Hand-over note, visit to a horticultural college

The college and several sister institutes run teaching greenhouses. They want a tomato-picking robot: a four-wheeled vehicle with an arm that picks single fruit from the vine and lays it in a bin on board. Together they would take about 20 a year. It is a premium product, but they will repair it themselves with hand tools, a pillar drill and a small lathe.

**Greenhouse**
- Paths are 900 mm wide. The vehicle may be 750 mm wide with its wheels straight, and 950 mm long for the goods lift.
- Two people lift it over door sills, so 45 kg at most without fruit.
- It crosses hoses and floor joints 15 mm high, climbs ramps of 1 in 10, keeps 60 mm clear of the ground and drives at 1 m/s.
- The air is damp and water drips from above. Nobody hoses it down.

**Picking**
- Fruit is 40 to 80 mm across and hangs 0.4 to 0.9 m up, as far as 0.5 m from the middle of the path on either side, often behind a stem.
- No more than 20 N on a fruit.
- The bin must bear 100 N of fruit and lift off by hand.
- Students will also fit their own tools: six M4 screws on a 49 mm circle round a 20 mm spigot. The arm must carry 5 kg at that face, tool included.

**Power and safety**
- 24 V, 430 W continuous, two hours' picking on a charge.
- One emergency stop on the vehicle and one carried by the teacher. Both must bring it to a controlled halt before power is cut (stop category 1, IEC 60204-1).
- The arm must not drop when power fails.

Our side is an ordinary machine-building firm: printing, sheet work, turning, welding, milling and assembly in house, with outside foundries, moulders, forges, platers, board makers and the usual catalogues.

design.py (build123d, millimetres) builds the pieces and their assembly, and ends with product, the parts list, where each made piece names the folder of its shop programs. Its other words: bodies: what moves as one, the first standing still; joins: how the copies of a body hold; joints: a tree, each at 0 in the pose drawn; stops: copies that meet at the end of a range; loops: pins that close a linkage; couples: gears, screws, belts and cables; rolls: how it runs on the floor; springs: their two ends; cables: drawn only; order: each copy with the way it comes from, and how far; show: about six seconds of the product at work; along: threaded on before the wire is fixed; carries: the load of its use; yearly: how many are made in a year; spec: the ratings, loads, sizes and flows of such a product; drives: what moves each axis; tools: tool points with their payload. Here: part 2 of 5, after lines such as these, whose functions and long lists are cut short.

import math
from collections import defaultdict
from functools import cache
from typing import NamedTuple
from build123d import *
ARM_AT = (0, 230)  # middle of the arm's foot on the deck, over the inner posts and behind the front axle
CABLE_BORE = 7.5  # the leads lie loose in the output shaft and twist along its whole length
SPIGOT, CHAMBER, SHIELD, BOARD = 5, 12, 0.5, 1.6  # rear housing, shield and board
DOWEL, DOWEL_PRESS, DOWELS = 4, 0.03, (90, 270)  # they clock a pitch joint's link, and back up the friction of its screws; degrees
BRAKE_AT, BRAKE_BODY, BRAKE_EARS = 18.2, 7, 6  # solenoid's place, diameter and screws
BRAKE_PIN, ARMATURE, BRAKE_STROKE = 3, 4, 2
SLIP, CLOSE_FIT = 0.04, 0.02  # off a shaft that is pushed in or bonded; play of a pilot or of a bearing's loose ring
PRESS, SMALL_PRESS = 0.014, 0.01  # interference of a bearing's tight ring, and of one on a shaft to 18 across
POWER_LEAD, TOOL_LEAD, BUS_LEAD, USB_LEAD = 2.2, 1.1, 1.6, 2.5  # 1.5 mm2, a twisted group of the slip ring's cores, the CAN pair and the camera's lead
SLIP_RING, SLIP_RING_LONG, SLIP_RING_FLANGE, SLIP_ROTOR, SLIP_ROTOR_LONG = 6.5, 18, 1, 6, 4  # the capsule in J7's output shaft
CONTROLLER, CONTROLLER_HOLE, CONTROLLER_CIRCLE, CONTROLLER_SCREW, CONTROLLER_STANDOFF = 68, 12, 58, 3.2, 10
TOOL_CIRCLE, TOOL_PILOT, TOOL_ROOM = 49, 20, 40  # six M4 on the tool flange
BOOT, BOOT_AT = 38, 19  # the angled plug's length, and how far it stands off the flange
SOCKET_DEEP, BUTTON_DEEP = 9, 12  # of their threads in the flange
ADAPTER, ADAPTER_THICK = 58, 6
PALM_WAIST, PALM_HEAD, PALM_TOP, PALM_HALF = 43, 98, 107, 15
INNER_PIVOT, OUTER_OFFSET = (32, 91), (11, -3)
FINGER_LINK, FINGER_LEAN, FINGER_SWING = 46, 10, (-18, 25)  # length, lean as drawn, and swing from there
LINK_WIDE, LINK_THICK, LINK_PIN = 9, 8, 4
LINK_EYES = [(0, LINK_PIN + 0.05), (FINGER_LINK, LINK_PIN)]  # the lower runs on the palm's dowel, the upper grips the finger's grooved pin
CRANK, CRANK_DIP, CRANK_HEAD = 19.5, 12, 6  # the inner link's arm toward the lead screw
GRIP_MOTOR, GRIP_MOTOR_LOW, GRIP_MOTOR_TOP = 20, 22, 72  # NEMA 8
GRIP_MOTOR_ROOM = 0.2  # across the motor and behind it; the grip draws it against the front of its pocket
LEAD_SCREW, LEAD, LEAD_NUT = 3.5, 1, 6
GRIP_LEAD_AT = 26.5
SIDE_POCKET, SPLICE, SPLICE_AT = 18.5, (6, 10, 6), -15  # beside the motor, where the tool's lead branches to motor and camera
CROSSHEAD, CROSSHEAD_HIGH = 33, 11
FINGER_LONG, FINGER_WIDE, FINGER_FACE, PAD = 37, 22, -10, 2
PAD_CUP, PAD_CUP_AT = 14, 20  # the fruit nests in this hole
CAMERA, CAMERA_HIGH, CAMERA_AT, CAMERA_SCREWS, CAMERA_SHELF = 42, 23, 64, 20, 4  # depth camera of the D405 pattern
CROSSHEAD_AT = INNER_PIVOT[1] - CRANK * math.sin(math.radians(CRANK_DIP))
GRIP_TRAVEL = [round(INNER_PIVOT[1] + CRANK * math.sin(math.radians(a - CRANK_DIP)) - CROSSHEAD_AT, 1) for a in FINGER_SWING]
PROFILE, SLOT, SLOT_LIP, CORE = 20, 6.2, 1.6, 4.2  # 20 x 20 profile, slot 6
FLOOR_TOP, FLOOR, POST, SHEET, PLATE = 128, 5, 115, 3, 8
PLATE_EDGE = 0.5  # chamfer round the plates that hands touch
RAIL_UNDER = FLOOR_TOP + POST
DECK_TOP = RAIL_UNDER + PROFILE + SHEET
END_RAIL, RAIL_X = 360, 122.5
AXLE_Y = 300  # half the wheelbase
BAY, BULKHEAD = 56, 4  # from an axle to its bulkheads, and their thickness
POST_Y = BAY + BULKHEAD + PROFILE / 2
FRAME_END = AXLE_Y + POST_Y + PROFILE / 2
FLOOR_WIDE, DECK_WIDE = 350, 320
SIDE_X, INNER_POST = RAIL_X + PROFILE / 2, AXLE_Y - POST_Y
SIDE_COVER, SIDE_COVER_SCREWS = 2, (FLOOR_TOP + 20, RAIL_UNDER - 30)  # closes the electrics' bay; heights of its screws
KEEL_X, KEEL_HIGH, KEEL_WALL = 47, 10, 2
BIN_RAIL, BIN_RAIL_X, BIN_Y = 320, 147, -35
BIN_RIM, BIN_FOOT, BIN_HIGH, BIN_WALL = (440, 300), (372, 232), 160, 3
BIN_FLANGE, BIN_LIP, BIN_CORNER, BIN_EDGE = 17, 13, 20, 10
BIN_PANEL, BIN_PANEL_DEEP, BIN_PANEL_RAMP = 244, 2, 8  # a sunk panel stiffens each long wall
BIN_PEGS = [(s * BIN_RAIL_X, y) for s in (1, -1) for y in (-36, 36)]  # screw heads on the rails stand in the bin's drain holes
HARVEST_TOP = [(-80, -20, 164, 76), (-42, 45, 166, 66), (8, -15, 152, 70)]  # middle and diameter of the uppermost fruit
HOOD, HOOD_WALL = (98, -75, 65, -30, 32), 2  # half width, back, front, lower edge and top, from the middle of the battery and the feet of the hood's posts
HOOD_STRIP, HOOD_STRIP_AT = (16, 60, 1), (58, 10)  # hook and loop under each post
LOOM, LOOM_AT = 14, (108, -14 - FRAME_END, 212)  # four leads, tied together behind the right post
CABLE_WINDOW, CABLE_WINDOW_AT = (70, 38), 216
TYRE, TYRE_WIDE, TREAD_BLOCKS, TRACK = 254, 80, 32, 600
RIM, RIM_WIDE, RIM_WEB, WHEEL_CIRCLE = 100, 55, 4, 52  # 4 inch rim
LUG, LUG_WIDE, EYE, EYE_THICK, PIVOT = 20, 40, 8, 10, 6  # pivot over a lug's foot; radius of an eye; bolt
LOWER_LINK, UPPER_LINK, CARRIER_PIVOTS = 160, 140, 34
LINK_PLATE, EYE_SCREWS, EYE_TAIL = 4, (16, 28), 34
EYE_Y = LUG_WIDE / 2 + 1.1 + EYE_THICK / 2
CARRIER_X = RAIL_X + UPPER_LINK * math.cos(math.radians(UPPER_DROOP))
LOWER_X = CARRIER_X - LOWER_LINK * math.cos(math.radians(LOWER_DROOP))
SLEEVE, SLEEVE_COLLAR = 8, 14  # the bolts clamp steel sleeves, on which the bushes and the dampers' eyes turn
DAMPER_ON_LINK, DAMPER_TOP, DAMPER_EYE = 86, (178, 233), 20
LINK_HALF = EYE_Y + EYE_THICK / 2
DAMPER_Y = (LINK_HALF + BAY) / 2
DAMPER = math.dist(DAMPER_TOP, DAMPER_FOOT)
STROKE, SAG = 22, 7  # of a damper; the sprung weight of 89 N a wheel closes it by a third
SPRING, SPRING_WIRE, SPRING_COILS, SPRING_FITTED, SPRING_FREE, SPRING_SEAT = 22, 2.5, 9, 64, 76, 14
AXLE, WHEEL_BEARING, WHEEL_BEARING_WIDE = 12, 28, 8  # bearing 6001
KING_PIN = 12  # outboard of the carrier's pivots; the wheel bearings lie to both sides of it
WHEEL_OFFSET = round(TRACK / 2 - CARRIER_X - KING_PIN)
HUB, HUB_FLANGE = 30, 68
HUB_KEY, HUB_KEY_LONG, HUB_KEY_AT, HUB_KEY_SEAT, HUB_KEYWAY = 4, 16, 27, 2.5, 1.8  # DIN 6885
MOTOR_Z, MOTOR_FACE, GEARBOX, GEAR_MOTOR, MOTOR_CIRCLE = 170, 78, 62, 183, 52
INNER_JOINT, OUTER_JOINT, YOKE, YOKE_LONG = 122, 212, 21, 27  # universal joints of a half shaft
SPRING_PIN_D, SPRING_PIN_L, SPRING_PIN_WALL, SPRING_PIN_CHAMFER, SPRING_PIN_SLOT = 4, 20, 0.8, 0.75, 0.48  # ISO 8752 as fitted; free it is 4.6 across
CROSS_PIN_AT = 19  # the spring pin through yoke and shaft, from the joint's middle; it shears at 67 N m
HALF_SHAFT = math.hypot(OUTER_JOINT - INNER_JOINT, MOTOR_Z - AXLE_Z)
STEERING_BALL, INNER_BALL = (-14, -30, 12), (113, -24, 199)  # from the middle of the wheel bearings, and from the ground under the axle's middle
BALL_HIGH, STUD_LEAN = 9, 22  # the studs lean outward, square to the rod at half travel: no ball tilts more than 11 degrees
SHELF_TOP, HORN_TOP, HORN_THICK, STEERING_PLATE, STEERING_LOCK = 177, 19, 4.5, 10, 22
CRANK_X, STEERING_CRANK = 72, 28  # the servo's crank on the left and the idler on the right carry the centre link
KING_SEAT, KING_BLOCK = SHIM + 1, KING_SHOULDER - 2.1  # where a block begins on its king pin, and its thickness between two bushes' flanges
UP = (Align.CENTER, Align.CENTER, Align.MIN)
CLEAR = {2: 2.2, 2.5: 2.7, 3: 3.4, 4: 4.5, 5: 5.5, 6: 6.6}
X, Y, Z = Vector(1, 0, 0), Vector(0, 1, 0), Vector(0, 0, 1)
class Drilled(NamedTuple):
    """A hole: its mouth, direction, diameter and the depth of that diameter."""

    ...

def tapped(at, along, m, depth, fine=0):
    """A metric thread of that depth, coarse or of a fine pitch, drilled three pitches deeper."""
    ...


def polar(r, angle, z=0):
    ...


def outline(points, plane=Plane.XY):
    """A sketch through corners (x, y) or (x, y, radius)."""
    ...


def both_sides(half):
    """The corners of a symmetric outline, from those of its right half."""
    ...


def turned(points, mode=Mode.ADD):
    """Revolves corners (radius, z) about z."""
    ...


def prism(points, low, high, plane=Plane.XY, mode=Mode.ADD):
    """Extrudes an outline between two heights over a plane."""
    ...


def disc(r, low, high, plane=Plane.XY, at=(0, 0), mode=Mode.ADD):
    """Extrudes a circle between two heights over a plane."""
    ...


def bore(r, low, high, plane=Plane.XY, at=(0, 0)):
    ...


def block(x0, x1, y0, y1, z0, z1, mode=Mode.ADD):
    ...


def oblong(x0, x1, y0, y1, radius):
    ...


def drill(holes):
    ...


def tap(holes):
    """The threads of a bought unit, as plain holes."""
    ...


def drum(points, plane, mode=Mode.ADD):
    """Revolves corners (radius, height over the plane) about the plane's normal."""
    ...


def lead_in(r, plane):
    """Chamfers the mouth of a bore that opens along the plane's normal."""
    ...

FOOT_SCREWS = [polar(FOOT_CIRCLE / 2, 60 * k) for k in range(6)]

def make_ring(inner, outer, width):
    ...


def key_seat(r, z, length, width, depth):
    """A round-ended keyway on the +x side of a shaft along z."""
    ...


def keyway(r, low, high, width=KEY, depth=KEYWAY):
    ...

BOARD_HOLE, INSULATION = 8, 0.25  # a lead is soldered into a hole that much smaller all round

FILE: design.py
def make_slip_ring():
    """Its flange lies on the back of the board at z = 0, and a step centres it in the board's hole."""
    r, step, lip = SLIP_RING / 2, BOARD_HOLE / 2 - 0.05, BOARD_HOLE / 2 + 0.5
    with BuildPart() as capsule:
        turned([(0, -SLIP_RING_FLANGE), (lip, -SLIP_RING_FLANGE), (lip, 0), (step, 0), (step, BOARD - 0.7), (r, BOARD), (r, SLIP_RING_LONG), (0, SLIP_RING_LONG)])
        bore(1.52, 2, SLIP_RING_LONG)
    return capsule.part


def make_slip_rotor():
    r, top = SLIP_ROTOR / 2, SLIP_RING_LONG + SLIP_ROTOR_LONG
    with BuildPart() as rotor:
        turned([(0, 2), (1.5, 2), (1.5, SLIP_RING_LONG + 0.3), (r, SLIP_RING_LONG + 0.3), (r, top - 0.3), (r - 0.3, top), (0, top)])
    return rotor.part


def make_slip_sleeve():
    return make_ring(SLIP_ROTOR / 2 - 0.05, CABLE_BORE / 2 + 0.1, SLIP_ROTOR_LONG - 1)


def make_brake_solenoid():
    """Its flange lies on z = 0."""
    with BuildPart() as solenoid:
        with BuildSketch():
            SlotCenterToCenter(2 * BRAKE_EARS, 4.4)
            with GridLocations(2 * BRAKE_EARS, 0, 2, 1):
                Circle(CLEAR[2] / 2, mode=Mode.SUBTRACT)
        extrude(amount=-1)
        disc(BRAKE_BODY / 2, -5, SPIGOT + 0.3)
        bore(ARMATURE / 2 + 0.03, -ARMATURE, BRAKE_STROKE)
        bore(BRAKE_PIN / 2 + 0.02, 0, SPIGOT + 1)
    return solenoid.part


def make_brake_pin():
    """The solenoid's armature, drawn powered: the coil holds it back against its spring."""
    with BuildPart() as pin:
        r, tip = BRAKE_PIN / 2, SPIGOT + 1.5
        turned([(0, -ARMATURE), (ARMATURE / 2, -ARMATURE), (ARMATURE / 2, 0), (r, 0), (r, tip - 0.3), (r - 0.3, tip), (0, tip)])
    return pin.part


# ================================================================ gripper

FRONT = Plane.XZ  # sketches stand upright; heights run toward -y
PALM_OUTLINE = both_sides([(PALM_WAIST / 2, ADAPTER_THICK), (PALM_WAIST / 2, 79, 14), (PALM_HEAD / 2, 82, 5), (PALM_HEAD / 2, 94, 5), (24, 103, 40), (0, PALM_TOP + 1, 80)])
PALM_ROOF = CROSSHEAD_AT + CROSSHEAD_HIGH / 2 + GRIP_TRAVEL[1]
PALM_SLOT = both_sides([(18, GRIP_MOTOR_TOP - 2, 3.5), (18, 78), (60, 78, 4), (60, 118, 4), (16, 118, 4), (16, PALM_ROOF)])
POCKET_HALF = (GRIP_MOTOR + GRIP_MOTOR_ROOM) / 2
PALM_POCKET = both_sides([(SIDE_POCKET, GRIP_MOTOR_LOW - GRIP_MOTOR_ROOM, 3.2), (SIDE_POCKET, GRIP_MOTOR_LOW + 9, 3.2), (POCKET_HALF, GRIP_MOTOR_LOW + 9),
                          (POCKET_HALF, GRIP_MOTOR_TOP - 9), (17, GRIP_MOTOR_TOP - 9, 3.2), (17, GRIP_MOTOR_TOP, 3.2)])
PALM_PIVOTS = [INNER_PIVOT, (INNER_PIVOT[0] + OUTER_OFFSET[0], INNER_PIVOT[1] + OUTER_OFFSET[1])]
PALM_SCREWS, PALM_FEET = [(16, 38), (16, 56)], (13, 8)
CAMERA_FEET = [(s * 5, 18) for s in (1, -1)]


def palm_holes(pressed=False):
    pivot = LINK_PIN - DOWEL_PRESS if pressed else LINK_PIN + SLIP
    holes = [Drilled((s * x, 0, z), Y, pivot, PALM_HALF + 1, reamed=True) for x, z in PALM_PIVOTS for s in (1, -1)]
    holes += [Drilled((x, PALM_HALF, z), -Y, CLEAR[3], PALM_HALF + 1, sink=6.8) for x, z in PALM_SCREWS]
    holes += [tapped((-x, 0, z), Y, 3, 6.5) for x, z in PALM_SCREWS]
    return holes + [tapped((s * PALM_FEET[0], PALM_FEET[1], ADAPTER_THICK), Z, 3, 7.5) for s in (1, -1)]


def camera_holes():
    return [*(tapped((x, PALM_HALF, z), -Y, 3, 6.5) for x, z in CAMERA_FEET), Drilled((SPLICE_AT, PALM_HALF, GRIP_LEAD_AT), -Y, USB_LEAD + 0.5, 6, sink=4)]


def make_palm(camera):
    """Half of the gripper's body; the back half grips the dowels and carries the camera."""
    with BuildPart() as palm:
        prism(PALM_OUTLINE, -PALM_HALF, 0, FRONT)
        prism(PALM_SLOT, -LINK_THICK / 2 - 0.1, 0, FRONT, Mode.SUBTRACT)
        prism(PALM_POCKET, -POCKET_HALF, 0, FRONT, Mode.SUBTRACT)
        block(-PALM_WAIST if camera else 0, 0 if camera else PALM_WAIST, 0, 2, GRIP_LEAD_AT - 2, GRIP_LEAD_AT + 2, Mode.SUBTRACT)
        drill(palm_holes(pressed=camera) + camera * camera_holes())
    return palm.part


ADAPTER_PROFILE = [(TOOL_PILOT / 2 - 0.5, -2), (TOOL_PILOT / 2 - SLIP / 2, -1.5), (TOOL_PILOT / 2 - SLIP / 2, 0), (ADAPTER / 2, 0), (ADAPTER / 2, ADAPTER_THICK - 1), (ADAPTER / 2 - 1, ADAPTER_THICK)]
ADAPTER_SCREWS = [polar(TOOL_CIRCLE / 2, a, ADAPTER_THICK) for a in (60, 120, 240, 300)]


def adapter_holes():
    return ([Drilled((sx * PALM_FEET[0], sy * PALM_FEET[1], 0), Z, CLEAR[3], ADAPTER_THICK + 1, sink=6.8) for sx in (1, -1) for sy in (1, -1)]
            + [Drilled(p, -Z, CLEAR[4], ADAPTER_THICK + 1) for p in ADAPTER_SCREWS])


def make_adapter():
    with BuildPart() as adapter:
        turned([(0, -2), *ADAPTER_PROFILE, (0, ADAPTER_THICK)])
        drill(adapter_holes())
    return adapter.part


def finger_link_outline(crank):
    """Lies along x from its lower pivot."""
    with BuildSketch() as sketch:
        with Locations((FINGER_LINK / 2, 0)):
            SlotCenterToCenter(FINGER_LINK, LINK_WIDE)
        if crank:
            with Locations(Rot(0, 0, 90 + FINGER_LEAN + CRANK_DIP)):
                Polygon((0, -3.5), (CRANK, -1.3), (CRANK, 1.3), (0, 3.5), align=None)
                with Locations((CRANK, 0)):
                    Circle(CRANK_HEAD / 2)
            flanks = sketch.edges().filter_by(GeomType.LINE).sort_by(SortBy.LENGTH)[:2]
            fillet([corner for flank in flanks for corner in flank.vertices()], 2.2)
    return sketch.sketch


def make_finger_link(crank):
    with BuildPart() as link:
        extrude(finger_link_outline(crank), LINK_THICK / 2, both=True)
        for x, d in LINK_EYES:
            pierce(d, [(x, 0)])
    return link.part


CROSSHEAD_OUTLINE = both_sides([(CROSSHEAD / 2, -CROSSHEAD_HIGH / 2), (CROSSHEAD / 2, -CRANK_HEAD / 2 - 0.04), (8, -CRANK_HEAD / 2 - 0.04, 2.2),
                                (8, CRANK_HEAD / 2 + 0.04, 2.2), (CROSSHEAD / 2, CRANK_HEAD / 2 + 0.04), (CROSSHEAD / 2, CROSSHEAD_HIGH / 2)])
CROSSHEAD_HOLE = Drilled((0, 0, CROSSHEAD_HIGH / 2), -Z, LEAD_NUT, CROSSHEAD_HIGH + 1, reamed=True)


def make_crosshead():
    with BuildPart() as crosshead:
        prism(CROSSHEAD_OUTLINE, -LINK_THICK / 2, LINK_THICK / 2, FRONT)
        drill([CROSSHEAD_HOLE])
    return crosshead.part


def finger_holes():
    return [Drilled((x, -FINGER_WIDE / 2, z), Y, LINK_PIN + 0.05, FINGER_WIDE + 1, reamed=True) for x, z in ((0, 0), OUTER_OFFSET)]


def make_finger():
    """Its origin is the inner link's upper pivot."""
    with BuildPart() as finger:
        prism([(FINGER_FACE, -6, 2), (17, -9, 5), (17, 3, 5), (5, 7, 4), (3, 22, 20), (FINGER_FACE + 6, FINGER_LONG, 2), (FINGER_FACE, FINGER_LONG)], -FINGER_WIDE / 2, FINGER_WIDE / 2, FRONT)
        prism(both_sides([(FINGER_WIDE / 2, -10), (FINGER_WIDE / 2, 24, 20), (6, FINGER_LONG, 3)]), -20, 20, Plane.YZ, Mode.INTERSECT)
        block(FINGER_FACE, 20, -LINK_THICK / 2 - 0.25, LINK_THICK / 2 + 0.25, -10, LINK_WIDE / 2 + 1, Mode.SUBTRACT)
        drill(finger_holes())
    return finger.part


def make_finger_pad():
    with BuildPart() as pad:
        prism(both_sides([(FINGER_WIDE / 2 - 0.5, 6, 2), (FINGER_WIDE / 2 - 0.5, 24, 20), (5.5, FINGER_LONG - 0.5, 3)]), 0, PAD)
        bore(PAD_CUP / 2, 0, PAD, at=(0, PAD_CUP_AT))
    return pad.part


CAMERA_Y = PALM_HALF + 3 + CAMERA / 2
CAMERA_THREADS = [tapped(Vector(s * CAMERA_SCREWS / 2, CAMERA_Y, CAMERA_AT), Z, 3, 5) for s in (1, -1)]


def make_camera_bracket():
    """A foot on the palm's back, and a ribbed shelf under the camera."""
    back, under = PALM_HALF + 3, CAMERA_AT - CAMERA_SHELF
    with BuildPart() as bracket:
        prism(both_sides([(11, 12, 3), (15, under)]), -back, -PALM_HALF, FRONT)
        prism(both_sides([(15, PALM_HALF), (15, CAMERA_Y + 8, 4)]), under, CAMERA_AT)
        prism([(back, under - CAMERA / 2), (CAMERA_Y + 4, under), (back, under)], -1.5, 1.5, Plane.YZ)
        for at in CAMERA_FEET:
            bore(CLEAR[3] / 2, -back, -PALM_HALF, FRONT, at)
        pierce(CLEAR[3], [h.at for h in CAMERA_THREADS])
    return bracket.part


def make_camera():
    with BuildPart() as camera:
        prism(oblong(-CAMERA / 2, CAMERA / 2, CAMERA_Y - CAMERA / 2, CAMERA_Y + CAMERA / 2, 8), CAMERA_AT, CAMERA_AT + CAMERA_HIGH)
        with Locations((0, CAMERA_Y, CAMERA_AT + CAMERA_HIGH)), GridLocations(18, 0, 2, 1):
            Hole(5, 1)
        tap(CAMERA_THREADS)
    return camera.part


def make_grip_motor():
    half = GRIP_MOTOR / 2
    with BuildPart() as motor:
        prism(oblong(-half, half, -half, half, 2), GRIP_MOTOR_LOW, GRIP_MOTOR_TOP)
        disc(3.8, GRIP_MOTOR_TOP, CROSSHEAD_AT - CROSSHEAD_HIGH / 2 + GRIP_TRAVEL[0])
        bore(LEAD_SCREW / 2 + 0.02, GRIP_MOTOR_TOP - 25, PALM_TOP)
    return motor.part


def make_pin(d, length):
    with BuildPart() as pin:
        disc(d / 2, 0, length)
        chamfer(pin.edges().filter_by(GeomType.CIRCLE), 0.3)
    return pin.part


def make_grooved_pin():
    r, third = LINK_PIN / 2, FINGER_WIDE / 3
    half = [(0, 0), (r - 0.3, 0), (r, 0.3), (r, third), (r + 0.04, third + 0.5)]
    with BuildPart() as pin:
        turned([*half, *((x, FINGER_WIDE - z) for x, z in half[::-1])])
    return pin.part


def make_tool_plug():
    """M8 socket with its angled plug; the lead leaves along +x."""
    with BuildPart() as plug:
        turned([(0, -SOCKET_DEEP), (4, -SOCKET_DEEP), (4, 0), (5, 0), (5, 12), (4, 12), (4, BOOT_AT - 1), (0, BOOT_AT - 1)])
        drum([(0, -5), (4.5, -5, 2), (4.5, 14), (2.6, BOOT), (0, BOOT)], Plane((0, 0, BOOT_AT), x_dir=Y, z_dir=X))
    return plug.part


def make_button():
    with BuildPart() as button:
        turned([(0, -BUTTON_DEEP), (4, -BUTTON_DEEP), (4, 0), (6, 0), (6, 1), (4.2, 1.4), (4.2, 2.2), (0, 2.2)])
    return button.part


def make_pigtail_plug(d, near, far):
    return make_pin(d, math.dist(near, far))


def make_tomato(d, high):
    with BuildPart() as tomato:
        turned([(0, -high / 2), (d / 2, -high / 2, 0.49 * high), (d / 2, high / 2, 0.43 * high), (0.07 * d, high / 2), (0.03 * d, high / 2 - 2), (0.03 * d, high / 2 + 5), (0, high / 2 + 5)])
    return tomato.part


def make_harvest():
    with BuildPart() as heap:
        for layer in range(2):
            with Locations((0, 0, 38 + 58 * layer)), GridLocations(71, 71, 5 - layer, 3 - layer):
                Sphere(38 + 3 * layer)
        for x, y, z, d in HARVEST_TOP:
            with Locations((x, y, z)):
                Sphere(d / 2)
    return heap.part


# ================================================================ rover: frame


def profile_outline(cells=1):
    """The section of a slotted profile of one or two cells, side by side along x."""
    h, lip = PROFILE / 2, PROFILE / 2 - SLOT_LIP
    slot = both_sides([(SLOT / 2, h), (SLOT / 2, lip), (5.5, lip), (5.5, 6.6), (2.9, 4)])
    centres, corners = profile_cores(cells), []
    for turn, shifts in enumerate((centres[::-1], centres[:1], centres, centres[-1:])):
        c, s = round(math.cos(turn * math.pi / 2)), round(math.sin(turn * math.pi / 2))
        for shift in shifts:
            points = slot + [(0.8 - h, h), (-h, h - 0.8)] * (shift == shifts[-1])
            corners += [(shift + x * c - y * s, x * s + y * c) for x, y in points]
    return corners


PROFILE_VOID = both_sides([(2.9, -8.4), (2.9, -6), (6, -2.9), (6, 2.9), (2.9, 6), (2.9, 8.4)])  # between two cells


def profile_cores(cells):
    return [PROFILE * (k - (cells - 1) / 2) for k in range(cells)]


def make_profile(length, holes=(), cells=1):
    """A length of profile along z, about its middle."""
    with BuildPart() as profile:
        prism(profile_outline(cells), -length / 2, length / 2)
        with Locations(*[(x, 0) for x in profile_cores(cells)]):
            Hole(CORE / 2)
        if cells > 1:
            prism(PROFILE_VOID, -length / 2, length / 2, mode=Mode.SUBTRACT)
        if holes:
            drill(holes)
    return profile.part


LONG_RAIL = 2 * (FRAME_END - PROFILE)
LUG_SCREWS = (-12, 12)
RAIL_SCREWS = [s * y for s in (1, -1) for y in (INNER_POST, *(AXLE_Y + y for y in LUG_SCREWS))]
POST_HOLES = [tapped((0, 0, s * POST / 2), -s * Z, 5, 14) for s in (1, -1)]
RAIL_HOLES = [Drilled((0, PROFILE / 2, y), -Y, CLEAR[5], PROFILE) for y in RAIL_SCREWS]
BUMPER_HOLES = [Drilled((x, PROFILE / 2, s * RAIL_X), -Y, CLEAR[5], PROFILE) for x in profile_cores(2) for s in (1, -1)]
KEEL_SCREWS = (10 - FRAME_END, -INNER_POST, 0, INNER_POST, FRAME_END - 10)
KEEL_HOLES = [Drilled((0, 0, y), Y, CLEAR[4], KEEL_WALL + 1) for y in KEEL_SCREWS]


def make_keel():
    with BuildPart() as keel:
        block(-PROFILE / 2, PROFILE / 2, 0, KEEL_HIGH, -FRAME_END, FRAME_END)
        block(KEEL_WALL - PROFILE / 2, PROFILE / 2 - KEEL_WALL, KEEL_WALL, KEEL_HIGH, -FRAME_END, FRAME_END, Mode.SUBTRACT)
        drill(KEEL_HOLES)
    return keel.part


def pierce(d, points):
    """Round holes through a flat piece."""
    with Locations(*[tuple(p)[:2] for p in points]):
        Hole(d / 2)


# Bought units on the floor: middle, size. Each is screwed on from below at two corners
UNITS = {"Computer": ((-62, 130), (130, 110, 50)), "Wheel driver": ((0, -50), (140, 70, 28)), "Converter": ((63, 185), (74, 60, 30)),
         "Contactor": ((104, -60), (46, 50, 56)), "Bus bar": ((-110, -60), (24, 80, 20)), "Safety relay": ((76, 80), (100, 100, 23)),
         "Brake chopper": ((-92, 28), (60, 80, 32))}
STUD, RECEIVER = 8, (133, 186, 20)  # terminal studs in their boots; the radio stop's lower and upper edge and depth
ARM_PLATE = both_sides([(140, -80, 8), (140, 112, 8), (105, 112, 8), (105, 58, 20)])
ARM_PLATE_SCREWS = [(s * RAIL_X, ARM_AT[1] + y) for s in (1, -1) for y in (-68, 25, 100)]
BIN_RAIL_SCREWS = [(s * BIN_RAIL_X, BIN_Y + y) for s in (1, -1) for y in (-120, 120)]
DECK_SCREWS = [(x, s * (FRAME_END - PROFILE / 2)) for s in (1, -1) for x in (-100, 100)]
STOP_AT = (0, AXLE_Y + 35)  # free on the nose
SWITCH_AT, FUSE_BOX_AT = (-45, -222), (25, -222)  # on the deck between battery and bin
FUSE_BOX, FUSE_WELL = (64, 36, 28), (40, 24, 15)  # over the deck, and through it
GROMMET, GROMMET_BORE, GROMMET_LIP, SEAL_PRESS = 20, 15, 25, 0.7
DECK_LEAD, DECK_LEAD_AT, DECK_SEALS = 4, 3, [(-100, -190), (100, -190), (78, -222)]  # two leads fill each seal: the motors' and the battery's
ROW_CAMERA, ROW_CAMERA_AT, ROW_CAMERA_SCREWS = (90, 25, 25), 162, 45  # depth camera of the D435 pattern on the nose


def unit_screws(size):
    return [(s * (size[0] / 2 - 6), s * (size[1] / 2 - 6)) for s in (1, -1)]


def make_floor():
    edge, tongue, notch = FLOOR_WIDE / 2, round(LOWER_X) + EYE, round(LOWER_X) - 4
    room = [(SIDE_X, 45, 4), (notch, 45, 10), (notch, LUG_WIDE / 2, 8), (tongue, LUG_WIDE / 2, 2)]  # for a lower link, to one side of its lug
    half = [(edge, FRAME_END, 2), (edge, AXLE_Y + POST_Y, 2), (SIDE_X, AXLE_Y + POST_Y, 4), *((x, AXLE_Y + s * y, r) for s in (1, -1) for x, y, r in room[::s])]
    with BuildPart() as floor:
        prism(both_sides([*((x, -y, r) for x, y, r in half), *half[::-1]]), 0, FLOOR)
        chamfer(floor.edges().filter_by(Plane.XY), PLATE_EDGE)
        pierce(CLEAR[5], [(s * x, a + y) for s in (1, -1) for a in (-AXLE_Y, AXLE_Y) for x, ys in ((RAIL_X, (-POST_Y, POST_Y)), (LOWER_X, LUG_SCREWS)) for y in ys])
        pierce(CLEAR[4], [(s * KEEL_X, y) for s in (1, -1) for y in KEEL_SCREWS])
        pierce(CLEAR[4], [(at[0] + x, at[1] + y) for at, size in UNITS.values() for x, y in unit_screws(size)])
    return floor.part


def make_deck():
    with BuildPart() as deck:
        prism(oblong(-DECK_WIDE / 2, DECK_WIDE / 2, 2 - FRAME_END, FRAME_END - 2, 6), 0, SHEET)
        chamfer(deck.edges().filter_by(Plane.XY), PLATE_EDGE)
        pierce(CLEAR[5], [(s * RAIL_X, y) for s in (1, -1) for y in RAIL_SCREWS] + ARM_PLATE_SCREWS + BIN_RAIL_SCREWS + DECK_SCREWS)
        pierce(SWITCH_THREAD + 0.3, [STOP_AT, SWITCH_AT])
        pierce(GROMMET, [*DECK_SEALS, ARM_AT])
        with BuildSketch(), Locations(FUSE_BOX_AT):
            RectangleRounded(FUSE_WELL[0] + 0.6, FUSE_WELL[1] + 0.6, 3)
        extrude(amount=SHEET, mode=Mode.SUBTRACT)
        pierce(CLEAR[4], [h.at + FUSE_BOX_AT for h in FUSE_THREADS])
    return deck.part


def make_side_cover():
    """Lies flat, with the rover's z as its y. It hangs under the deck's overhang and past the floor's edge, so water runs off."""
    with BuildPart() as cover:
        prism(oblong(BAY + BULKHEAD - AXLE_Y, AXLE_Y - BAY - BULKHEAD, FLOOR_TOP - FLOOR, DECK_TOP - SHEET - 1, 3), 0, SIDE_COVER)
        chamfer(cover.edges().filter_by(Plane.XY), PLATE_EDGE)
        pierce(CLEAR[5], [(s * INNER_POST, z) for s in (1, -1) for z in SIDE_COVER_SCREWS])
    return cover.part


def arm_plate_holes():
    return ([tapped(p + PLATE * Z, -Z, 5, PLATE + 2) for p in FOOT_SCREWS]
            + [tapped(polar(CONTROLLER_CIRCLE / 2, 45 + 90 * k, PLATE), -Z, 3, PLATE + 1) for k in range(4)])


def make_arm_plate(holes=True):
    """Its origin lies under the arm's first axis."""
    with BuildPart() as plate:
        prism(ARM_PLATE, 0, PLATE)
        chamfer(plate.edges().filter_by(Plane.XY), PLATE_EDGE)
        with Locations((-ARM_AT[0], -ARM_AT[1])):
            pierce(6, ARM_PLATE_SCREWS)
            pierce(12, [(s * RAIL_X, y) for s in (1, -1) for y in RAIL_SCREWS if y > 0])
        pierce(GROMMET_LIP + 2, [(0, 0)])
        if holes:
            drill(arm_plate_holes())
    return plate.part


MOTOR_PLATE_SCREWS = [(s * (MOTOR_FACE + PLATE / 2), z) for s in (1, -1) for z in (146, 180)]
RECEIVER_SCREWS = [(s * 14, z) for s in (1, -1) for z in (141, 178)]
TIE_HOLES = [(s * 64, 233) for s in (1, -1)]
SHELF_END = 53  # half its width at the bulkheads
SHELF_SCREWS = [(s * (SHELF_END - 6), SHELF_TOP - STEERING_PLATE / 2) for s in (1, -1)]


def make_bulkhead(kind):
    """Lies flat, with the rover's z as its y. Its ears carry the dampers."""
    post, ear, arch = SIDE_X, DAMPER_TOP[0] + 9, MOTOR_FACE - GEARBOX / 2
    with BuildPart() as plate:
        prism(both_sides([(post, FLOOR_TOP), (post, 212, 6), (160, 224, 10), (ear, 224, 8), (ear, RAIL_UNDER, 8)]), -BULKHEAD / 2, BULKHEAD / 2)
        chamfer(plate.edges().filter_by(Plane.XY), PLATE_EDGE)
        for s in (1, -1):
            prism(oblong(s * 90, s * 112, 136, 212, 9), -BULKHEAD, BULKHEAD, mode=Mode.SUBTRACT)
            pierce(6.2, [(s * DAMPER_TOP[0], DAMPER_TOP[1])])
            pierce(CLEAR[5], [(s * RAIL_X, FLOOR_TOP + POST / 2)])
        with BuildSketch(), Locations((0, CABLE_WINDOW_AT)):
            SlotOverall(*CABLE_WINDOW)
        extrude(amount=BULKHEAD, both=True, mode=Mode.SUBTRACT)
        pierce(CLEAR[4], {"end": MOTOR_PLATE_SCREWS + RECEIVER_SCREWS + TIE_HOLES, "motor": MOTOR_PLATE_SCREWS, "steering": SHELF_SCREWS}[kind])
        if kind == "motor":
            pierce(56, [(s * arch, MOTOR_Z) for s in (1, -1)])
        if kind == "steering":
            pierce(CLEAR[3], [(h.at.X, ROW_CAMERA_AT) for h in ROW_CAMERA_THREADS])
    return plate.part


MOTOR_SCREWS = [polar(MOTOR_CIRCLE / 2, 45 + 90 * k) for k in range(4)]


def motor_plate_holes():
    return ([tapped((s * BAY, z - MOTOR_Z, PLATE / 2), -s * X, 4, 9.5) for s in (1, -1) for _, z in MOTOR_PLATE_SCREWS[:2]]
            + [Drilled(p, Z, CLEAR[5], PLATE + 1) for p in MOTOR_SCREWS])


def make_motor_plate(holes=True):
    with BuildPart() as plate:
        prism(oblong(-BAY, BAY, FLOOR_TOP - MOTOR_Z, 35, 2), 0, PLATE)
        pierce(30.4, [(0, 0)])
        if holes:
            drill(motor_plate_holes())
    return plate.part


SERVO_CASE = (-15, 50, -15, 15)
SERVO_SCREWS = [Vector(x, y) for x in (-21, 56) for y in (-8.5, 8.5)]
SERVO_SHAFT, IDLER_PIVOT = (Vector(s * CRANK_X, INNER_BALL[1] + STEERING_CRANK) for s in (-1, 1))


def shelf_holes():
    return ([tapped((x, s * BAY, -STEERING_PLATE / 2), -s * Y, 4, 9.5) for s in (1, -1) for x, _ in SHELF_SCREWS]
            + [tapped(SERVO_SHAFT + p, -Z, 4, STEERING_PLATE + 1.5) for p in SERVO_SCREWS] + [tapped(IDLER_PIVOT, -Z, PIVOT, STEERING_PLATE + 2)])


def make_servo_shelf(holes=True):
    """Its top is z = 0. Its wings carry the servo and the idler; the centre link's pins swing behind them."""
    end, left, right, back = SHELF_END, SERVO_SHAFT.X - 28, IDLER_PIVOT.X + 12, SERVO_SHAFT.Y - 13
    with BuildPart() as shelf:
        prism([(end, -BAY, 2), (end, back, 4), (right, back, 8), (right, 16, 8), (end, BAY, 2), (-end, BAY, 2), (left, 34, 8), (left, back, 2), (-end, back), (-end, -BAY, 2)], -STEERING_PLATE, 0)
        prism(oblong(*(v + math.copysign(0.5, v) for v in SERVO_CASE), 2), -STEERING_PLATE, 0, Plane(SERVO_SHAFT), Mode.SUBTRACT)
        prism(oblong(-6, 38, -42, 42, 8), -STEERING_PLATE, 0, mode=Mode.SUBTRACT)
        if holes:
            drill(shelf_holes())
    return shelf.part


BIN_FLARE = (BIN_RIM[0] / 2 - BIN_FLANGE - BIN_FOOT[0] / 2) / BIN_HIGH


def bin_section(z, grown, inset):
    with BuildSketch(Plane.XY.offset(z)) as section:
        RectangleRounded(*(side + 2 * (grown - inset) for side in BIN_FOOT), BIN_CORNER - inset)
    return section.sketch

def bin_wall(z, inset):
    """The tub's section at a height, with the panels in its long sides."""
    x, y = (side / 2 + BIN_FLARE * z - inset for side in BIN_FOOT)
    quarter = [((BIN_PANEL - BIN_PANEL_RAMP) / 2, y - BIN_PANEL_DEEP, BIN_CORNER), ((BIN_PANEL + BIN_PANEL_RAMP) / 2, y, BIN_CORNER), (x, y, BIN_CORNER - inset)]
    return outline(both_sides([*((u, -v, r) for u, v, r in quarter), *quarter[::-1]]), Plane.XY.offset(z))


def bin_tub(inset, top):
    with BuildPart() as tub:
        loft([bin_wall(z, inset) for z in (inset, top)])
        fillet(tub.faces().sort_by(Axis.Z)[0].edges(), BIN_EDGE - inset)
    return tub.part


def bin_rim(inset, low):
    rim = (BIN_RIM[0] - BIN_FOOT[0]) / 2 - 1
    with BuildPart() as flange:
        loft([bin_section(z, rim - 0.1 * (z - BIN_HIGH + BIN_LIP), inset) for z in (low, BIN_HIGH - inset)])
        fillet(flange.faces().sort_by(Axis.Z)[-1].edges(), BIN_WALL - inset + 0.5)
    return flange.part


BIN_OUTLINE = oblong(-BIN_RIM[0] / 2, BIN_RIM[0] / 2, -BIN_RIM[1] / 2, BIN_RIM[1] / 2, BIN_CORNER)
BIN_HOLES = [Drilled((*p, 0), Z, 10, BIN_WALL + 2) for p in BIN_PEGS]


def make_bin():
    with BuildPart() as tub:
        add(bin_rim(0, BIN_HIGH - BIN_LIP))
        prism(BIN_OUTLINE, BIN_HIGH - BIN_LIP, BIN_HIGH - BIN_LIP + BIN_WALL)
        add(bin_rim(BIN_WALL, BIN_HIGH - BIN_LIP - 1), mode=Mode.SUBTRACT)
        add(bin_tub(0, BIN_HIGH - 1))
        add(bin_tub(BIN_WALL, BIN_HIGH + 1), mode=Mode.SUBTRACT)
        fillet(tub.faces().sort_by(Axis.Z)[-1].inner_wires()[0].edges(), BIN_WALL + 0.5)
        drill(BIN_HOLES)
    return tub.part


SIGN = [(-186, 20, 25), (152, 20, 20), (152, 62, 3), (208, 62, 28), (208, 121, 28), (124, 121, 3), (124, 143, 16), (-136, 143, 25), (-149, 126, 3), (-155, 143, 8), (-176, 143, 12), (-168, 76, 6), (-186, 62, 16)]


def make_cable_tie():
    r = LOOM / 2
    with BuildPart() as tie:
        add(make_ring(r, r + 1, 2.5))
        block(r + 0.5, r + 4, -2.5, 2.5, -1.1, 3.6)
        block(r + 4, r + 14, -0.5, 0.5, 0, 2.5)
    return tie.part


def make_sign():
    with BuildPart() as sign:
        prism(SIGN, 0, SHEET)
    return sign.part


def make_box(size, radius):
    with BuildPart() as box:
        Box(*size, align=UP)
        fillet(box.edges() if radius < size[2] / 2 else box.edges().filter_by(Axis.Z), radius)
    return box.part


def make_battery_hood():
    """Keeps drips off the battery and its plugs, and is open toward the tail for their leads. Its posts stand on z = 0."""
    half, back, front, low, top = HOOD
    (wide, long, _), (x, y) = HOOD_STRIP, HOOD_STRIP_AT
    with BuildPart() as hood:
        prism([(-half, back), (half, back), (half, front, 10), (-half, front, 10)], low, top)
        chamfer(hood.faces().sort_by(Axis.Z)[-1].edges(), 1)
        half, front = half - HOOD_WALL, front - HOOD_WALL
        prism([(-half, back), (half, back), (half, front, 8), (-half, front, 8)], low, top - HOOD_WALL, mode=Mode.SUBTRACT)
        for s in (1, -1):
            block(s * x - wide / 2, s * x + wide / 2, y - long / 2, y + long / 2, 0, top - HOOD_WALL / 2)
    return hood.part


def unit_threads(size):
    return [tapped((x, y, 0), Z, 4, 7) for x, y in unit_screws(size)]


def make_unit(size, fins=False, studs=False):
    """A closed electrical unit: plain, with cooling fins, or with a row of terminal studs."""
    with BuildPart() as unit:
        add(make_box(size, 2))
        with Locations((0, 0, size[2])):
            if fins:
                with GridLocations(8, 0, int(size[0] / 8) - 1, 1):
                    Box(5, size[1], 14, mode=Mode.SUBTRACT)
            if studs:
                with GridLocations(0, 18, 1, int(size[1] / 18)):
                    Cylinder(3, 2 * STUD)
        tap(unit_threads(size))
    return unit.part


RECEIVER_THREADS = [tapped((x, z, 0), Z, 4, 8) for x, z in RECEIVER_SCREWS]
FUSE_THREADS = [tapped(s * (FUSE_BOX[0] / 2 - 5) * X, Z, 4, 9) for s in (1, -1)]
ROW_CAMERA_THREADS = [tapped(s * ROW_CAMERA_SCREWS / 2 * X, Z, 3, 5) for s in (1, -1)]


def make_receiver():
    with BuildPart() as box:
        prism(oblong(-22, 22, *RECEIVER[:2], 3), 0, RECEIVER[2])
        tap(RECEIVER_THREADS)
    return box.part


def make_fuse_box():
    """Its lid opens upward over the deck; its terminals lie under it."""
    with BuildPart() as box:
        for (long, wide, high), way in ((FUSE_BOX, 1), (FUSE_WELL, -1)):
            with BuildSketch():
                RectangleRounded(long, wide, 3)
            extrude(amount=way * high)
        tap(FUSE_THREADS)
    return box.part


def make_row_camera():
    long, high, deep = ROW_CAMERA
    with BuildPart() as camera:
        with BuildSketch():
            SlotOverall(long, high)
        extrude(amount=deep)
        with Locations((0, 0, deep)), GridLocations(25, 0, 3, 1):
            Hole(5, 1)
        tap(ROW_CAMERA_THREADS)
    return camera.part


# 22 mm panel operators to IEC 60947-5-1
SWITCH_COLLAR, SWITCH_NECK, SWITCH_NUT, SWITCH_DEEP, SWITCH_BLOCKS, SWITCH_TERMINAL = 29.5, 13, 6, 47, (38, 20), 39
SWITCH_THREAD, SWITCH_STEM, SWITCH_FLOOR, STOP_TRAVEL, SWITCH_TURN = 22, 18, 2, 5, 90


def make_switch_body():
    r, socket = SWITCH_THREAD / 2, SWITCH_STEM / 2 + 0.05
    with BuildPart() as body:
        turned([(0, -SWITCH_NECK), (r, -SWITCH_NECK), (r, 0), (SWITCH_COLLAR / 2, 0), (SWITCH_COLLAR / 2, 11, 1.2), (socket, 11), (socket, SWITCH_FLOOR), (0, SWITCH_FLOOR)])
    return body.part


def make_stop_head():
    r, foot = SWITCH_STEM / 2, SWITCH_FLOOR + STOP_TRAVEL
    with BuildPart() as head:
        turned([(0, foot), (r, foot), (r, 20), (20, 20, 1.5), (20, 39, 9.5), (0, 39)])
    return head.part


def make_switch_knob():
    with BuildPart() as knob:
        disc(SWITCH_STEM / 2, SWITCH_FLOOR, 15)
        block(-12, 12, -3, 3, 14, 27)
    return knob.part


def make_contacts():
    """Two contact blocks on the coupling that clips to an operator's neck; the wires go in at their ends."""
    half, (long, wide) = SWITCH_COLLAR / 2, SWITCH_BLOCKS
    with BuildPart() as contacts:
        prism(oblong(-half, half, -half, half, 2), -SWITCH_NECK - 6, -SWITCH_NECK)
        block(-long / 2, long / 2, -wide / 2, wide / 2, -SWITCH_DEEP, -SWITCH_NECK - 6)
    return contacts.part


def make_grommet(sealing):
    r, hole, lip = GROMMET / 2 + SEAL_PRESS * sealing, 0 if sealing else GROMMET_BORE / 2, GROMMET_LIP / 2
    with BuildPart() as grommet:
        turned([(hole, -SHEET - 2), (GROMMET / 2 - 0.5, -SHEET - 2), (r + 0.7, -SHEET), (r, -SHEET), (r, 0), (lip, 0), (lip, 2, 0.8), (hole, 2)])
        if sealing:
            pierce(DECK_LEAD, [(s * DECK_LEAD_AT, 0) for s in (1, -1)])
    return grommet.part


BRACKET, BRACKET_THICK, BRACKET_SCREW = 28, 4, 18


def make_corner_bracket():
    with BuildPart() as bracket:
        prism([(0, 0), (BRACKET, 0), (BRACKET, -BRACKET_THICK), (BRACKET_THICK, -BRACKET), (0, -BRACKET)], -9, 9, FRONT)
        block(BRACKET_THICK, BRACKET, -7, 7, -BRACKET, -BRACKET_THICK, Mode.SUBTRACT)
        bore(CLEAR[5] / 2, -BRACKET_THICK, 0, at=(BRACKET_SCREW, 0))
        bore(CLEAR[5] / 2, 0, BRACKET_THICK, Plane.YZ, (0, -BRACKET_SCREW))
    return bracket.part


# ================================================================ rover: suspension, wheels and drive

EYE_HOLES = [Drilled((0, -EYE_THICK / 2, 0), Y, PIVOT + 0.1, EYE_THICK + 1), *(Drilled((x, 0, -EYE), Z, CLEAR[4], EYE + 1) for x in EYE_SCREWS)]


def make_eye(holes=True):
    """A pivot eye, whose tail is bolted on a link's plate."""
    with BuildPart() as eye:
        prism([(-EYE, -EYE, EYE - 0.5), (EYE_TAIL, -EYE), (EYE_TAIL, 0, 2), (EYE + 2, 0, 3), (EYE - 2, EYE, 6), (-EYE, EYE, EYE - 0.5)], -EYE_THICK / 2, EYE_THICK / 2, FRONT)
        if holes:
            drill(EYE_HOLES)
    return eye.part


def link_eyes(length):
    """Where the eyes stand along a link, and which way their tails point."""
    return [(0, 1), (length, -1)] + [(DAMPER_ON_LINK, -1)] * (length == LOWER_LINK)


def make_link_plate(length):
    wide, notch = EYE_Y + EYE_THICK / 2, EYE_Y - EYE_THICK / 2
    half = [(length / 2 - 22, -notch, 5), (length / 2 - 9, -notch, 1), (length / 2 - 9, -wide, 1)]
    with BuildPart() as plate:
        prism([(length / 2 + s * x, v * y, r) for s, v, way in ((1, 1, -1), (1, -1, 1), (-1, -1, -1), (-1, 1, 1)) for x, y, r in half[::way]], 0, LINK_PLATE)
        chamfer(plate.edges().filter_by(Plane.XY), PLATE_EDGE)
        prism(oblong(42, length - 42, -13, 13, 10), 0, LINK_PLATE, mode=Mode.SUBTRACT)
        pierce(CLEAR[4], [(at + way * x, s * EYE_Y) for at, way in link_eyes(length) for x in EYE_SCREWS for s in (1, -1)])
    return plate.part


BUSH, BUSH_FLANGE, PIVOT_BUSH, KING_BUSH = SLEEVE + 2, 15, 10, 7.5  # flanged bushes to ISO 3547, and their two lengths


def pivot_hole(z=0):
    return Drilled((0, -LUG_WIDE / 2, z), Y, BUSH, LUG_WIDE + 1, reamed=True)


PIVOT_SLEEVE, DAMPER_SLEEVE = 2 * EYE_Y - EYE_THICK, DAMPER_Y - LINK_HALF + DAMPER_EYE / 2 + 0.15  # lengths; they leave end play
SLEEVE_BORE = PIVOT + 0.1


def sleeve_profile(collar):
    """From the free end. A damper's sleeve stands on a collar."""
    r, top = (SLEEVE - SLIP) / 2, DAMPER_SLEEVE if collar else PIVOT_SLEEVE
    shoulder = top - DAMPER_EYE - 0.3
    foot = [(r, shoulder), (SLEEVE_COLLAR / 2, shoulder), (SLEEVE_COLLAR / 2, 0)] if collar else [(r, 0)]
    return [(r - 0.3, top), (r, top - 0.5), *foot]


def make_sleeve(collar):
    with BuildPart() as sleeve:
        points = sleeve_profile(collar)
        turned([(SLEEVE_BORE / 2, points[0][1]), *points, (SLEEVE_BORE / 2, 0)])
    return sleeve.part


LUG_OUTLINE = [(-EYE, -LUG), (EYE, -LUG), (EYE, EYE, EYE - 1), (-EYE, EYE, EYE - 1)]
LUG_HOLES = [pivot_hole(), *(tapped((0, y, -LUG), Z, 5, 9.5) for y in LUG_SCREWS)]


def make_lug():
    with BuildPart() as lug:
        prism(LUG_OUTLINE, -LUG_WIDE / 2, LUG_WIDE / 2, FRONT)
        drill(LUG_HOLES)
    return lug.part


BEARING_LIP, BEARING_MOUTH, CIRCLIP, CIRCLIP_GROOVE = 23, 13, 1.2, 29.4  # DIN 472 28


def bearing_bore(middle):
    """The seat of two wheel bearings and their circlip, along x."""
    plane = Plane.YZ.offset(middle)
    bore(BEARING_LIP / 2, -40, 0, plane)
    bore((WHEEL_BEARING - PRESS) / 2, -WHEEL_BEARING_WIDE, BEARING_MOUTH, plane)
    bore(CIRCLIP_GROOVE / 2, WHEEL_BEARING_WIDE, WHEEL_BEARING_WIDE + CIRCLIP + 0.1, plane)
    lead_in(WHEEL_BEARING / 2, plane.offset(BEARING_MOUTH))


CARRIER_THICK, CARRIER_BOSS = 18, 38
CARRIER_OUTLINE = oblong(-LUG_WIDE / 2, LUG_WIDE / 2, -CARRIER_PIVOTS - EYE, CARRIER_PIVOTS + EYE, 1)
CARRIER_HOLES = [pivot_hole(s * CARRIER_PIVOTS) for s in (1, -1)]


def make_carrier():
    with BuildPart() as carrier:
        prism(CARRIER_OUTLINE, -CARRIER_THICK / 2, CARRIER_THICK / 2, Plane.YZ)
        disc(CARRIER_BOSS / 2, 0, KING_PIN + BEARING_MOUTH, Plane.YZ)
        bearing_bore(KING_PIN)
        drill(CARRIER_HOLES)
    return carrier.part


STUD_WAY = Z.rotate(Axis.Y, STUD_LEAN)
KNUCKLE_HIGH, KNUCKLE_BACK, STEERING_ARM = CARRIER_PIVOTS - EYE - 1, -10, (-26, -5, -37, -14, -6, 6)
STUD_SEAT, STUD_SEAT_WIDE = Vector(STEERING_BALL) - STUD_WAY * BALL_HIGH, 12.5  # the slanted face at the arm's end
KNUCKLE_OUTLINE = oblong(-LUG_WIDE / 2, LUG_WIDE / 2, -KNUCKLE_HIGH, KNUCKLE_HIGH, 12)
KNUCKLE_WITH_ARM = [*KNUCKLE_OUTLINE, (-LUG_WIDE / 2, STEERING_ARM[5], 4.5), (STEERING_ARM[2], STEERING_ARM[5]), (STEERING_ARM[2], STEERING_ARM[4]), (-LUG_WIDE / 2, STEERING_ARM[4], 4.5)]
OVER_STUD_SEAT = [(p.X, p.Z, r) for u, v, r in oblong(-14, 20, 0, 14, 5) for p in [STUD_SEAT + Vector(u, 0, v).rotate(Axis.Y, STUD_LEAN)]]


def knuckle_holes(side=1):
    seat, way = (Vector(v.X, v.Y, side * v.Z) for v in (STUD_SEAT, STUD_WAY))
    return [*(tapped((0, 0, s * KNUCKLE_HIGH), -s * Z, PIVOT, 13) for s in (1, -1)), tapped(seat, -way, 5, 13)]


def make_knuckle(side):
    """Its origin lies on the king pin. The left one is the mirror image, and lies upside down."""
    with BuildPart() as knuckle:
        prism(KNUCKLE_OUTLINE, KNUCKLE_BACK, BEARING_MOUTH, Plane.YZ)
        prism(KNUCKLE_WITH_ARM, KNUCKLE_BACK, STEERING_ARM[1], Plane.YZ)
        block(*STEERING_ARM)
        prism(OVER_STUD_SEAT, -STEERING_ARM[2] - STUD_SEAT_WIDE, -STEERING_ARM[2], FRONT, Mode.SUBTRACT)
        bearing_bore(0)
        drill(knuckle_holes())
        if side < 0:
            mirror(about=Plane.XY, mode=Mode.REPLACE)
    return knuckle.part


SWIVEL_FOOT = KNUCKLE_HIGH + KING_SEAT - CARRIER_PIVOTS
SWIVEL_TOP = SWIVEL_FOOT + KING_BLOCK
SWIVEL_OUTLINE = [(-EYE, SWIVEL_FOOT, 6), (KING_PIN + EYE, SWIVEL_FOOT), (KING_PIN + EYE, SWIVEL_TOP), (-EYE, SWIVEL_TOP, 6)]
SWIVEL_HOLES = [pivot_hole(), Drilled((KING_PIN, 0, SWIVEL_FOOT), Z, BUSH, KING_BLOCK + 1, reamed=True)]


def make_swivel_block():
    with BuildPart() as swivel:
        prism(SWIVEL_OUTLINE, -LUG_WIDE / 2, LUG_WIDE / 2, FRONT)
        drill(SWIVEL_HOLES)
    return swivel.part


# Axles and hubs lie along z, from the middle of the wheel bearings.
HUB_FACE = WHEEL_OFFSET - RIM_WEB / 2
HUB_END = HUB_FACE + RIM_WEB + 1
AXLE_END, AXLE_THREAD = HUB_END + 15, 10
YOKE_SEAT = round(OUTER_JOINT + YOKE_LONG - CARRIER_X - KING_PIN)
STUB = 14
AXLE_PIN_HOLE = Drilled((AXLE / 2, 0, YOKE_SEAT - YOKE_LONG + CROSS_PIN_AT), -X, SPRING_PIN_D, AXLE + 1)
HUB_NOSE, HUB_NECK = 16.8, 18.4  # the nose bears on the inner ring of bearing 6001 alone
HUB_PROFILE = [(HUB_NOSE / 2, WHEEL_BEARING_WIDE), (HUB_NECK / 2, WHEEL_BEARING_WIDE + (HUB_NECK - HUB_NOSE) / 2), (HUB_NECK / 2, BEARING_MOUTH + 1),
               (HUB / 2 - 0.5, BEARING_MOUTH + 1), (HUB / 2, BEARING_MOUTH + 1.5), (HUB / 2, HUB_FACE - PLATE),
               (HUB_FLANGE / 2, HUB_FACE - PLATE), (HUB_FLANGE / 2, HUB_FACE), (HUB / 2, HUB_FACE), (HUB / 2, HUB_END - 0.5), (HUB / 2 - 0.5, HUB_END)]
HUB_HOLES = [tapped(polar(WHEEL_CIRCLE / 2, 45 + 90 * k, HUB_FACE), -Z, 6, PLATE + 2) for k in range(4)]


def axle_profile(driven):
    """From the threaded end inward."""
    r, m, collar = AXLE / 2, AXLE_THREAD / 2, -WHEEL_BEARING_WIDE
    inner = [(8, YOKE_SEAT), (r - SLIP / 2, YOKE_SEAT), (r - SLIP / 2, YOKE_SEAT - STUB + 0.5), (r - 0.5, YOKE_SEAT - STUB)] if driven else [(8, collar - 3), (7.5, collar - 3.5)]
    return [(m - 1, AXLE_END), (m, AXLE_END - 1), (m, HUB_END - 1), (r - 0.5, HUB_END - 1), (r - SLIP / 2, HUB_END - 1.5), (r - SLIP / 2, WHEEL_BEARING_WIDE),
            (r + SMALL_PRESS / 2, WHEEL_BEARING_WIDE - 0.5), (r + SMALL_PRESS / 2, collar), (8, collar), *inner]


AXLE_RELIEF = (AXLE_THREAD / 2 - 1.1, HUB_END - 1, HUB_END + 2)


def make_axle(driven):
    with BuildPart() as axle:
        points = axle_profile(driven)
        turned([(0, AXLE_END), *points, (0, points[-1][1])])
        root, low, high = AXLE_RELIEF
        turned([(root, low), (AXLE, low), (AXLE, high), (root, high)], Mode.SUBTRACT)
        key_seat(AXLE / 2, HUB_KEY_AT, HUB_KEY_LONG, HUB_KEY, HUB_KEY_SEAT)
        if driven:
            drill([AXLE_PIN_HOLE])
    return axle.part


def make_hub():
    with BuildPart() as hub:
        turned([(AXLE / 2, WHEEL_BEARING_WIDE), *HUB_PROFILE, (AXLE / 2, HUB_END)])
        keyway(AXLE / 2, BEARING_MOUTH - 10, HUB_END, HUB_KEY, HUB_KEYWAY)
        drill(HUB_HOLES)
    return hub.part


def make_rim():
    r, w, web = RIM / 2, RIM_WIDE / 2, RIM_WEB / 2
    half = [(HUB / 2 + 0.1, web), (r - 2, web, 4), (r - 2, w + 1.5), (r + 8, w + 1.5), (r + 8, w), (r, w)]
    with BuildPart() as rim:
        turned([*half, *((p[0], -p[1], *p[2:]) for p in half[::-1])])
        pierce(CLEAR[6], [h.at for h in HUB_HOLES])
    return rim.part


def make_tyre():
    """Two staggered pairs of rows of five-sided blocks, and a row of lugs on each shoulder."""
    r, w, bead = TYRE / 2, TYRE_WIDE / 2, RIM_WIDE / 2
    half = [(r - 10, 16, 20), (r - 30, w - 6, 25), (RIM / 2 + 26, w - 6, 20), (RIM / 2 + 10, bead - 6), (RIM / 2, bead - 6), (RIM / 2, bead), (RIM / 2 + 9, bead),
            (RIM / 2 + 22, w, 25), (r - 20, w, 24), (r - 4, 17, 30)]
    blocks = []
    for s in (1, -1):
        rows = [(7.5, 0, r, [(-10.5, 4.5), (10.5, 4.5), (10.5, -4), (0, -8.5), (-10.5, -4)], 0),
                (19.5, 18, r - 2.5, [(-10.5, -5), (10.5, -5), (10.5, 3.5), (0, 7.5), (-10.5, 3.5)], 0),
                (34, 52, r - 13, [(-8.5, 7), (8.5, 7), (9.5, -5), (0, -9), (-9.5, -5)], 0.5)]
        for across, lean, top, corners, lag in rows:
            with BuildPart(mode=Mode.PRIVATE) as knob:
                prism([(u, s * v) for u, v in corners], -6.5, 0, Plane((top, 0, s * across), x_dir=Y, z_dir=(math.cos(math.radians(lean)), 0, s * math.sin(math.radians(lean)))))
            blocks += [Rot(0, 0, (k + lag + (s < 0) / 2) * 360 / TREAD_BLOCKS) * knob.part for k in range(TREAD_BLOCKS)]
    with BuildPart() as tyre:
        turned([*half, *((p[0], -p[1], *p[2:]) for p in half[::-1])])
        add(blocks)
    return tyre.part


def make_damper_body():
    """Stands on z over the damper's lower eye."""
    with BuildPart() as body:
        seat = SPRING_SEAT + SPRING_FITTED
        turned([(2.55, 38), (8, 38), (8, seat), (SPRING / 2, seat), (SPRING / 2, seat + 4), (9, seat + 4), (9, DAMPER - 14), (5, DAMPER - 9), (5, DAMPER - 5), (0, DAMPER - 5),
                (0, 48 + STROKE), (6.05, 48 + STROKE), (6.05, 42), (2.55, 42)])
        damper_eye(DAMPER)
    return body.part


def damper_eye(z):
    disc(7.5, -5.5, 5.5, FRONT, (0, z))
    disc(6, -DAMPER_EYE / 2, DAMPER_EYE / 2, FRONT, (0, z))
    bore(SLEEVE / 2 + 0.02, -DAMPER_EYE, DAMPER_EYE, FRONT, (0, z))


def make_damper_rod():
    with BuildPart() as rod:
        turned([(0, 5), (5, 5), (5, SPRING_SEAT - 3), (SPRING / 2, SPRING_SEAT - 2), (SPRING / 2, SPRING_SEAT), (8, SPRING_SEAT), (8, SPRING_SEAT + 3), (2.5, SPRING_SEAT + 3),
                (2.5, 42 + SAG), (6, 42 + SAG), (6, 48 + SAG), (0, 48 + SAG)])
        damper_eye(0)
    return rod.part


def make_damper_spring():
    with BuildPart() as spring:
        with BuildLine():
            coil = Helix(SPRING_FITTED / SPRING_COILS, SPRING_FITTED, (SPRING - SPRING_WIRE) / 2)
        with BuildSketch(Plane(coil @ 0, z_dir=coil % 0)):
            Circle(SPRING_WIRE / 2)
        sweep(is_frenet=True)
        disc(SPRING, 0, SPRING_FITTED, mode=Mode.INTERSECT)
    return spring.part


def fork(way):
    """Two ears on the y axis, and the start of the hub that they stand on, along x."""
    prism([(-4 * way, -4, 3.9), (12 * way, -4), (12 * way, 4), (-4 * way, 4, 3.9)], -YOKE / 2, YOKE / 2, FRONT)
    block(-11, 11, -7, 7, -5, 5, Mode.SUBTRACT)
    disc(YOKE / 2, -13, 13, Plane.YZ, mode=Mode.INTERSECT)
    bore(2.53, -YOKE, YOKE, FRONT)


def make_yoke():
    with BuildPart() as yoke:
        fork(1)
        disc(YOKE / 2, 11, YOKE_LONG, Plane.YZ)
        bore(AXLE / 2, 11, YOKE_LONG, Plane.YZ)
        bore(SPRING_PIN_D / 2, -YOKE, YOKE, FRONT, (CROSS_PIN_AT, 0))
    return yoke.part


def make_cross():
    with BuildPart() as cross:
        Box(6.5, 6.5, 6.5)
        for plane in (FRONT, Plane.XY):
            disc(2.5, -10, 10, plane)
            disc(3, -6.95, 6.95, plane)
    return cross.part


def make_half_shaft(sleeve):
    """One of the two parts that slide in each other on a hexagon."""
    with BuildPart() as shaft:
        fork(1)
        disc(YOKE / 2, 11, HALF_SHAFT - 34 if sleeve else 24, Plane.YZ)
        with BuildSketch(Plane.YZ.offset(20)):
            RegularPolygon(7 + 0.04 * sleeve, 6, major_radius=False)
        extrude(amount=50, mode=Mode.SUBTRACT if sleeve else Mode.ADD)
    return shaft.part


def gear_motor_threads():
    return [tapped(p, -Z, 5, 10) for p in MOTOR_SCREWS]


def make_gear_motor():
    """The output face lies on z = 0; the motor and its encoder run along +x."""
    half = GEARBOX / 2
    with BuildPart() as motor:
        prism(oblong(-half, half, -half, half, 6), -GEARBOX, 0)
        disc(15, 0, 4)
        drum([(0, half), (26, half), (26, 75), (27, 75), (27, 165), (22, 165), (22, GEAR_MOTOR, 3), (0, GEAR_MOTOR)], Plane((0, 0, -half), x_dir=Y, z_dir=X))
        bore(AXLE / 2 + 0.02, -30, 4)
        tap(gear_motor_threads())
    return motor.part


def make_gear_motor_shaft():
    end = INNER_JOINT - MOTOR_FACE - 13
    with BuildPart() as shaft:
        disc(AXLE / 2 - SLIP / 2, -30, end)
        bore(SPRING_PIN_D / 2, -AXLE, AXLE, Plane.YZ, (0, INNER_JOINT - MOTOR_FACE - CROSS_PIN_AT))
    return shaft.part


def make_servo():
    """Its ears lie on z = 0."""
    with BuildPart() as servo:
        prism(oblong(*SERVO_CASE, 3), -34, 14)
        prism(oblong(-26, 61, -14, 14, 3), 0, 3)
        pierce(CLEAR[4], SERVO_SCREWS)
        bore(4.03, 0, 14)
    return servo.part


HORN_THREADS = [tapped(polar(9, 90 + 120 * k, HORN_TOP), -Z, 3, HORN_THICK) for k in range(3)]


def make_servo_horn():
    with BuildPart() as horn:
        disc(4, 0, HORN_TOP)
        disc(13, HORN_TOP - HORN_THICK, HORN_TOP)
        tap(HORN_THREADS)
    return horn.part


CRANK_HOLES = [tapped((0, -STEERING_CRANK, 0), Z, PIVOT, STEERING_PLATE + 2), *(Drilled((h.at.X, h.at.Y, 0), Z, CLEAR[3], STEERING_PLATE + 1) for h in HORN_THREADS)]


def make_steering_crank(holes=True):
    with BuildPart() as crank:
        prism(both_sides([(EYE, -STEERING_CRANK - EYE, 7), (16, 15, 12)]), 0, STEERING_PLATE)
        if holes:
            drill(CRANK_HOLES)
    return crank.part


IDLER_RISE, IDLER_STEP = HORN_TOP - KING_SEAT, (-10, -15)  # its arm steps up to the height of the crank
IDLER_OUTLINE = [(EYE, 0), (EYE, KING_BLOCK), (IDLER_STEP[0], KING_BLOCK, 2.2), (IDLER_STEP[0], IDLER_RISE + STEERING_PLATE, 4), (-STEERING_CRANK - EYE, IDLER_RISE + STEERING_PLATE),
                 (-STEERING_CRANK - EYE, IDLER_RISE), (IDLER_STEP[1], IDLER_RISE, 2.2), (IDLER_STEP[1], 0, 4)]
IDLER_HOLES = [Drilled((0, 0, 0), Z, BUSH, KING_BLOCK + 1, reamed=True), tapped((0, -STEERING_CRANK, IDLER_RISE + STEERING_PLATE), -Z, PIVOT, STEERING_PLATE + 2)]


def make_idler_arm():
    with BuildPart() as idler:
        prism(IDLER_OUTLINE, -EYE, EYE, Plane.YZ)
        drill(IDLER_HOLES)
    return idler.part


CENTRE_LINK_TOP = SHELF_TOP + HORN_TOP - KING_SEAT
INNER_SEAT = Vector(INNER_BALL[0], 0, INNER_BALL[2] - CENTRE_LINK_TOP) - STUD_WAY * BALL_HIGH
